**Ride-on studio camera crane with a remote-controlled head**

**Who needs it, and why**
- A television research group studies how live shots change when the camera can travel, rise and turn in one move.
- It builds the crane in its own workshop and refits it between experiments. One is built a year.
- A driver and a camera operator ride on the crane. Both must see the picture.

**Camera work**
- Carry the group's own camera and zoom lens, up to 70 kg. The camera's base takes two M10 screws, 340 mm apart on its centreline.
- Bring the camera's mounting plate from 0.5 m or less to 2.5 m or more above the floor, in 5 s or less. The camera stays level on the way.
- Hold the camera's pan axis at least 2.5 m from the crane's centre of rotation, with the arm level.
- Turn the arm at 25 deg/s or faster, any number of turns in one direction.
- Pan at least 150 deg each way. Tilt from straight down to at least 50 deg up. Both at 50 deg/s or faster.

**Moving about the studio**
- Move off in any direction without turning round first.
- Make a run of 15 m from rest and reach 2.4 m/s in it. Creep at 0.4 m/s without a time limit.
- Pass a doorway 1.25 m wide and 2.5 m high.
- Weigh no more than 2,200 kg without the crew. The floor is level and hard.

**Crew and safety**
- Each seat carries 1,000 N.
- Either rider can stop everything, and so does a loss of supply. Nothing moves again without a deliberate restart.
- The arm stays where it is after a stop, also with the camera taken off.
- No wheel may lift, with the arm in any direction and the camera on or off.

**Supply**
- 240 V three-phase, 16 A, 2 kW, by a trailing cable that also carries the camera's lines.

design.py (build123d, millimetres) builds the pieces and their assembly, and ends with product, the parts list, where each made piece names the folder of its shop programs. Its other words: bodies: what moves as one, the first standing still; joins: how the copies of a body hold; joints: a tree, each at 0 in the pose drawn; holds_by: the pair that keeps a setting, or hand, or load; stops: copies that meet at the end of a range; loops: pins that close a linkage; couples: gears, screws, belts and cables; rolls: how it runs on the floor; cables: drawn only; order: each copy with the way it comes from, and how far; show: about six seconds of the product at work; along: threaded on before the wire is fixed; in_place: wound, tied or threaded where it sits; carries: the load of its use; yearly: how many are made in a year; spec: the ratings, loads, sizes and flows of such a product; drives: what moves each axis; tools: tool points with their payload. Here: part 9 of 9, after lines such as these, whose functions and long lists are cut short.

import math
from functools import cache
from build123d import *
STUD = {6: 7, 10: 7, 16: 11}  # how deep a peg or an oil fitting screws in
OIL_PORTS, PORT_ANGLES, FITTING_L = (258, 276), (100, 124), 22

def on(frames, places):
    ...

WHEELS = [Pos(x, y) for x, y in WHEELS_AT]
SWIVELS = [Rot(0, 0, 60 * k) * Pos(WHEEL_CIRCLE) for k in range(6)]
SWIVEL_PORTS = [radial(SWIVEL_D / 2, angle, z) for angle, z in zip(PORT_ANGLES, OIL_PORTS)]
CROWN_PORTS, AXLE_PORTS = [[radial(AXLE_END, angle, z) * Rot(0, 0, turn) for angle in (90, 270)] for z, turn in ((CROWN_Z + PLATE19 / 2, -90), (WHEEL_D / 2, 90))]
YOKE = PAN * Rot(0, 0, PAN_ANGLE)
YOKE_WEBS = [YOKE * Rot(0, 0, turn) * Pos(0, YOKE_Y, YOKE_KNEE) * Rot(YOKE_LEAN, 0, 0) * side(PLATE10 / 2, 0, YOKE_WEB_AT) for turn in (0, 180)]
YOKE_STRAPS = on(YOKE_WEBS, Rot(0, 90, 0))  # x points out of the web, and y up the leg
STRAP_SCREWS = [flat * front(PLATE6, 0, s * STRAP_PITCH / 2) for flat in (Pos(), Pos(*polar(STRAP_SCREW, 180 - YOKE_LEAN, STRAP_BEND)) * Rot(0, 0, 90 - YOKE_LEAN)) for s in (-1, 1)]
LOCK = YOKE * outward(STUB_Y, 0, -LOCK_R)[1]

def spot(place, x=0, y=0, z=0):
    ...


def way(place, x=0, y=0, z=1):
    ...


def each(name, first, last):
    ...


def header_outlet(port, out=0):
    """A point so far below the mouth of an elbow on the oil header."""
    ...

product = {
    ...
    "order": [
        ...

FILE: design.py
        {"group": "yoke unit", "steps": [
            {"put": ["Yoke crown-1"]},
            {"put": ["Yoke tube-1", "Yoke tube-2"], "from": [0, 0, -1], "travel": 20},
            *[{"put": [web], "from": way(place, z=-1), "travel": 30} for web, place in zip(each("Yoke web", 1, 2), YOKE_WEBS)],
            {"put": ["Yoke ring-1"], "from": [-0.68306, 0.61503, 0.39391], "travel": 20},
            {"put": ["Yoke plate-1", "Lock plate-1"], "from": [0, 0, -1], "travel": 180},
            {"put": each("Yoke tube plug", 1, 4), "from": [0, 0, -1], "travel": 18},
            {"put": ["Yoke strap-1", "Yoke strap-2"], "from": [0, 0, 1], "travel": 20},
            *[{"put": each("Cap screw M8x16", n, n + 1), "from": way(place), "travel": 19} for n, place in zip((7, 9, 11, 13), on(YOKE_STRAPS, STRAP_SCREWS[::2]))],
            {"put": ["Tilt buffer-1", "Tilt buffer-2"], "from": way(YOKE, 0, -1, 0), "travel": 10},
            {"put": ["Buffer pin-1", "Buffer pin-2"], "from": way(YOKE, 0, -1, 0), "travel": 72},
            {"put": ["Large washer M12-5", "Large washer M12-6"], "from": way(YOKE, 0, 1, 0), "travel": 22},
            {"put": ["Buffer nut-1", "Buffer nut-2"], "from": way(YOKE, 0, 1, 0), "travel": 20},
        ]}, {"put": ["@yoke unit"], "from": [0, 0, -1], "travel": 30},
        {"put": each("Cap screw M10x25", 5, 8), "from": [0, 0, -1], "travel": 28},
        {"group": "cradle unit", "steps": [
            {"put": ["Drive side-1"]},
            {"put": ["Cradle beam-1"], "from": [-0.74314, 0.66913, 0], "travel": 20},
            {"put": ["Trim beam-1"], "from": [-0.74314, 0.66913, 0], "travel": 20},
            {"put": ["Cradle bar-1", "Cradle bar-2"], "from": [-0.74314, 0.66913, 0], "travel": 20},
            {"put": ["Idle side-1"], "from": [-0.74314, 0.66913, 0], "travel": 20},
            {"put": ["Stop post-1"], "from": way(YOKE, 0, 1, 0), "travel": 20},
            {"put": ["Slide rail-1", "Slide rail-2"], "from": [0, 0, 1], "travel": 20},
            {"put": ["Camera slide-1"], "from": [0, 0, 1], "travel": 20},
            {"put": ["Rivet nut-1", "Rivet nut-2"], "from": [0.66913, 0.74314, 0], "travel": 20},
            {"group": "tilt bearing 1 unit", "steps": [
                {"put": ["Tilt housing-1"]},
                {"put": ["Tilt bearing outer-1", "Tilt bearing inner-1"], "from": [0.74314, -0.66913, 0], "travel": 22},
            ]}, {"put": ["@tilt bearing 1 unit"], "from": [-0.74314, 0.66913, 0], "travel": 30},
            {"group": "tilt bearing 2 unit", "steps": [
                {"put": ["Tilt housing-2"]},
                {"put": ["Tilt bearing outer-2", "Tilt bearing inner-2"], "from": [-0.74314, 0.66913, 0], "travel": 22},
            ]}, {"put": ["@tilt bearing 2 unit"], "from": [0.74314, -0.66913, 0], "travel": 30},
            {"put": each("Cap screw M6x30", 1, 4), "from": [-0.74314, 0.66913, 0], "travel": 33},
            {"put": each("Cap screw M6x30", 5, 8), "from": [0.74314, -0.66913, 0], "travel": 33},
            {"put": ["Tilt motor-1", "Tilt motor shaft-1"], "path": [way(YOKE, 0, 43, 0), way(YOKE, -220, 0, 0)]},
            {"put": each("Large washer M5", 2, 5), "from": [0.74314, -0.66913, 0], "travel": 6},
            {"put": each("Hex bolt M5x20", 1, 4), "from": [0.74314, -0.66913, 0], "travel": 23},
            {"put": ["Tilt motor sprocket-1"], "from": [0.74314, -0.66913, 0], "travel": 30},
            {"put": ["Large washer M5-6"], "from": [0.74314, -0.66913, 0], "travel": 6},
            {"put": ["Cap screw M5x12-18"], "from": [0.74314, -0.66913, 0], "travel": 15},
            {"put": ["Tilt sprocket-1"], "from": [0.74314, -0.66913, 0], "travel": 50},
            {"put": ["Tilt chain-1"], "in_place": "wound"},
            {"put": each("Standoff M5x40", 1, 4), "from": [0.74314, -0.66913, 0], "travel": 10},
            {"put": ["Tilt pot-1", "Tilt pot hub-1"], "from": [-0.74314, 0.66913, 0], "travel": 30},
            {"put": ["Cap screw M4x10-3", "Cap screw M4x10-4"], "from": [-0.74314, 0.66913, 0], "travel": 13},
        ]}, {"put": ["@cradle unit"], "from": [0, 0, -1], "travel": 260},
        {"group": "stub 1 unit", "steps": [
            {"put": ["Stub shaft-1"]},
            {"put": ["Stub key-1"], "from": [0.66913, 0.74314, 0], "travel": 10},
        ]}, {"put": ["@stub 1 unit"], "from": [0.74314, -0.66913, 0], "travel": 125},
        {"group": "stub 2 unit", "steps": [
            {"put": ["Stub shaft-2"]},
            {"put": ["Stub key-2"], "from": [0.66913, 0.74314, 0], "travel": 10},
        ]}, {"put": ["@stub 2 unit"], "from": [-0.74314, 0.66913, 0], "travel": 125},
        {"put": each("Cap screw M6x25", 2, 5), "from": [0.74314, -0.66913, 0], "travel": 28},
        {"put": each("Cap screw M6x25", 6, 9), "from": [-0.74314, 0.66913, 0], "travel": 28},
        {"put": ["Large washer M10-3"], "from": way(YOKE, 0, 1, 0), "travel": 12},
        {"put": ["Large washer M10-4"], "from": way(YOKE, 0, -1, 0), "travel": 12},
        {"put": ["Cap screw M10x20-3"], "from": way(YOKE, 0, 1, 0), "travel": 30},
        {"put": ["Cap screw M10x20-4"], "from": way(YOKE, 0, -1, 0), "travel": 30},
        {"put": ["Lock body-1", "Lock plunger-1"], "from": way(LOCK), "travel": 36},
        {"group": "tilt cap unit", "steps": [
            {"put": ["Tilt cap lid-1"]},
            {"put": ["Tilt cap wall-1"], "from": [0.66913, 0.74314, 0], "travel": 20},
            {"put": ["Tilt cap wall-2"], "from": [-0.66913, -0.74314, 0], "travel": 20},
        ]}, {"put": ["@tilt cap unit"], "from": [0, 0, 1], "travel": 115},
        {"group": "tilt case unit", "steps": [
            {"put": ["Tilt case lid-1"]},
            {"put": ["Tilt case wall-1"], "from": [0.66913, 0.74314, 0], "travel": 20},
            {"put": ["Tilt case wall-2"], "from": [-0.66913, -0.74314, 0], "travel": 20},
        ]}, {"put": ["@tilt case unit"], "from": [0, 0, -1], "travel": 350},
        {"put": each("Button screw M5x10", 30, 33), "from": [0.74314, -0.66913, 0], "travel": 13},
        {"put": ["Camera-1", "Zoom lens-1", "Lens ring-1", "Lens ring-2", "Lens glass-1", "Lens hood-1"], "from": [-0.66913, -0.74314, 0], "travel": 620},
        {"put": ["Hex bolt M10x35-1", "Hex bolt M10x35-2"], "from": [0, 0, -1], "travel": 38},
        {"put": ["Trim weight-1"], "from": [0.66913, 0.74314, 0], "travel": 20},
        {"put": ["Cap screw M8x70-1", "Cap screw M8x70-2"], "from": [0.66913, 0.74314, 0], "travel": 73},
    ],
    "show": [
        {"move": {"roll": -500, "travel pedal": -12, "elevation": 38, "boom lever": 20, "tilt": -35, "pan bar": -18, "zoom": 70}, "seconds": 2.5},
        {"move": {"steer": 90, "handwheel": 140, "travel pedal": 0, "slew": -50, "slew knob": -40, "pan": -110, "focus": 60, "capstan": 120}, "seconds": 2},
        {"move": {"steer": 0, "handwheel": 0, "slew": 0, "slew knob": 0, "elevation": -18, "boom lever": -20, "pan": 0, "tilt": 25, "pan bar": 12, "zoom": -60}, "seconds": 2.5},
    ],
    "spec": {
        "grams": 1900000,
        "volts": 240,
        "watts": 2000,
        "flows": [  # the oil ways in made pieces: to and from a wheel through its swivel, and across the header
            *[{"of": "oil", "bar": 76, "in": spot(SWIVELS[0] * port, z=FITTING_L - 3), "out": spot(WHEELS[0] * end, z=-STUD[10]), "bore": 5} for port, end in zip(SWIVEL_PORTS, AXLE_PORTS)],
            {"of": "oil", "bar": 76, "in": header_outlet(0, -3), "out": header_outlet(1, -3), "bore": 8},
        ],
    },
}
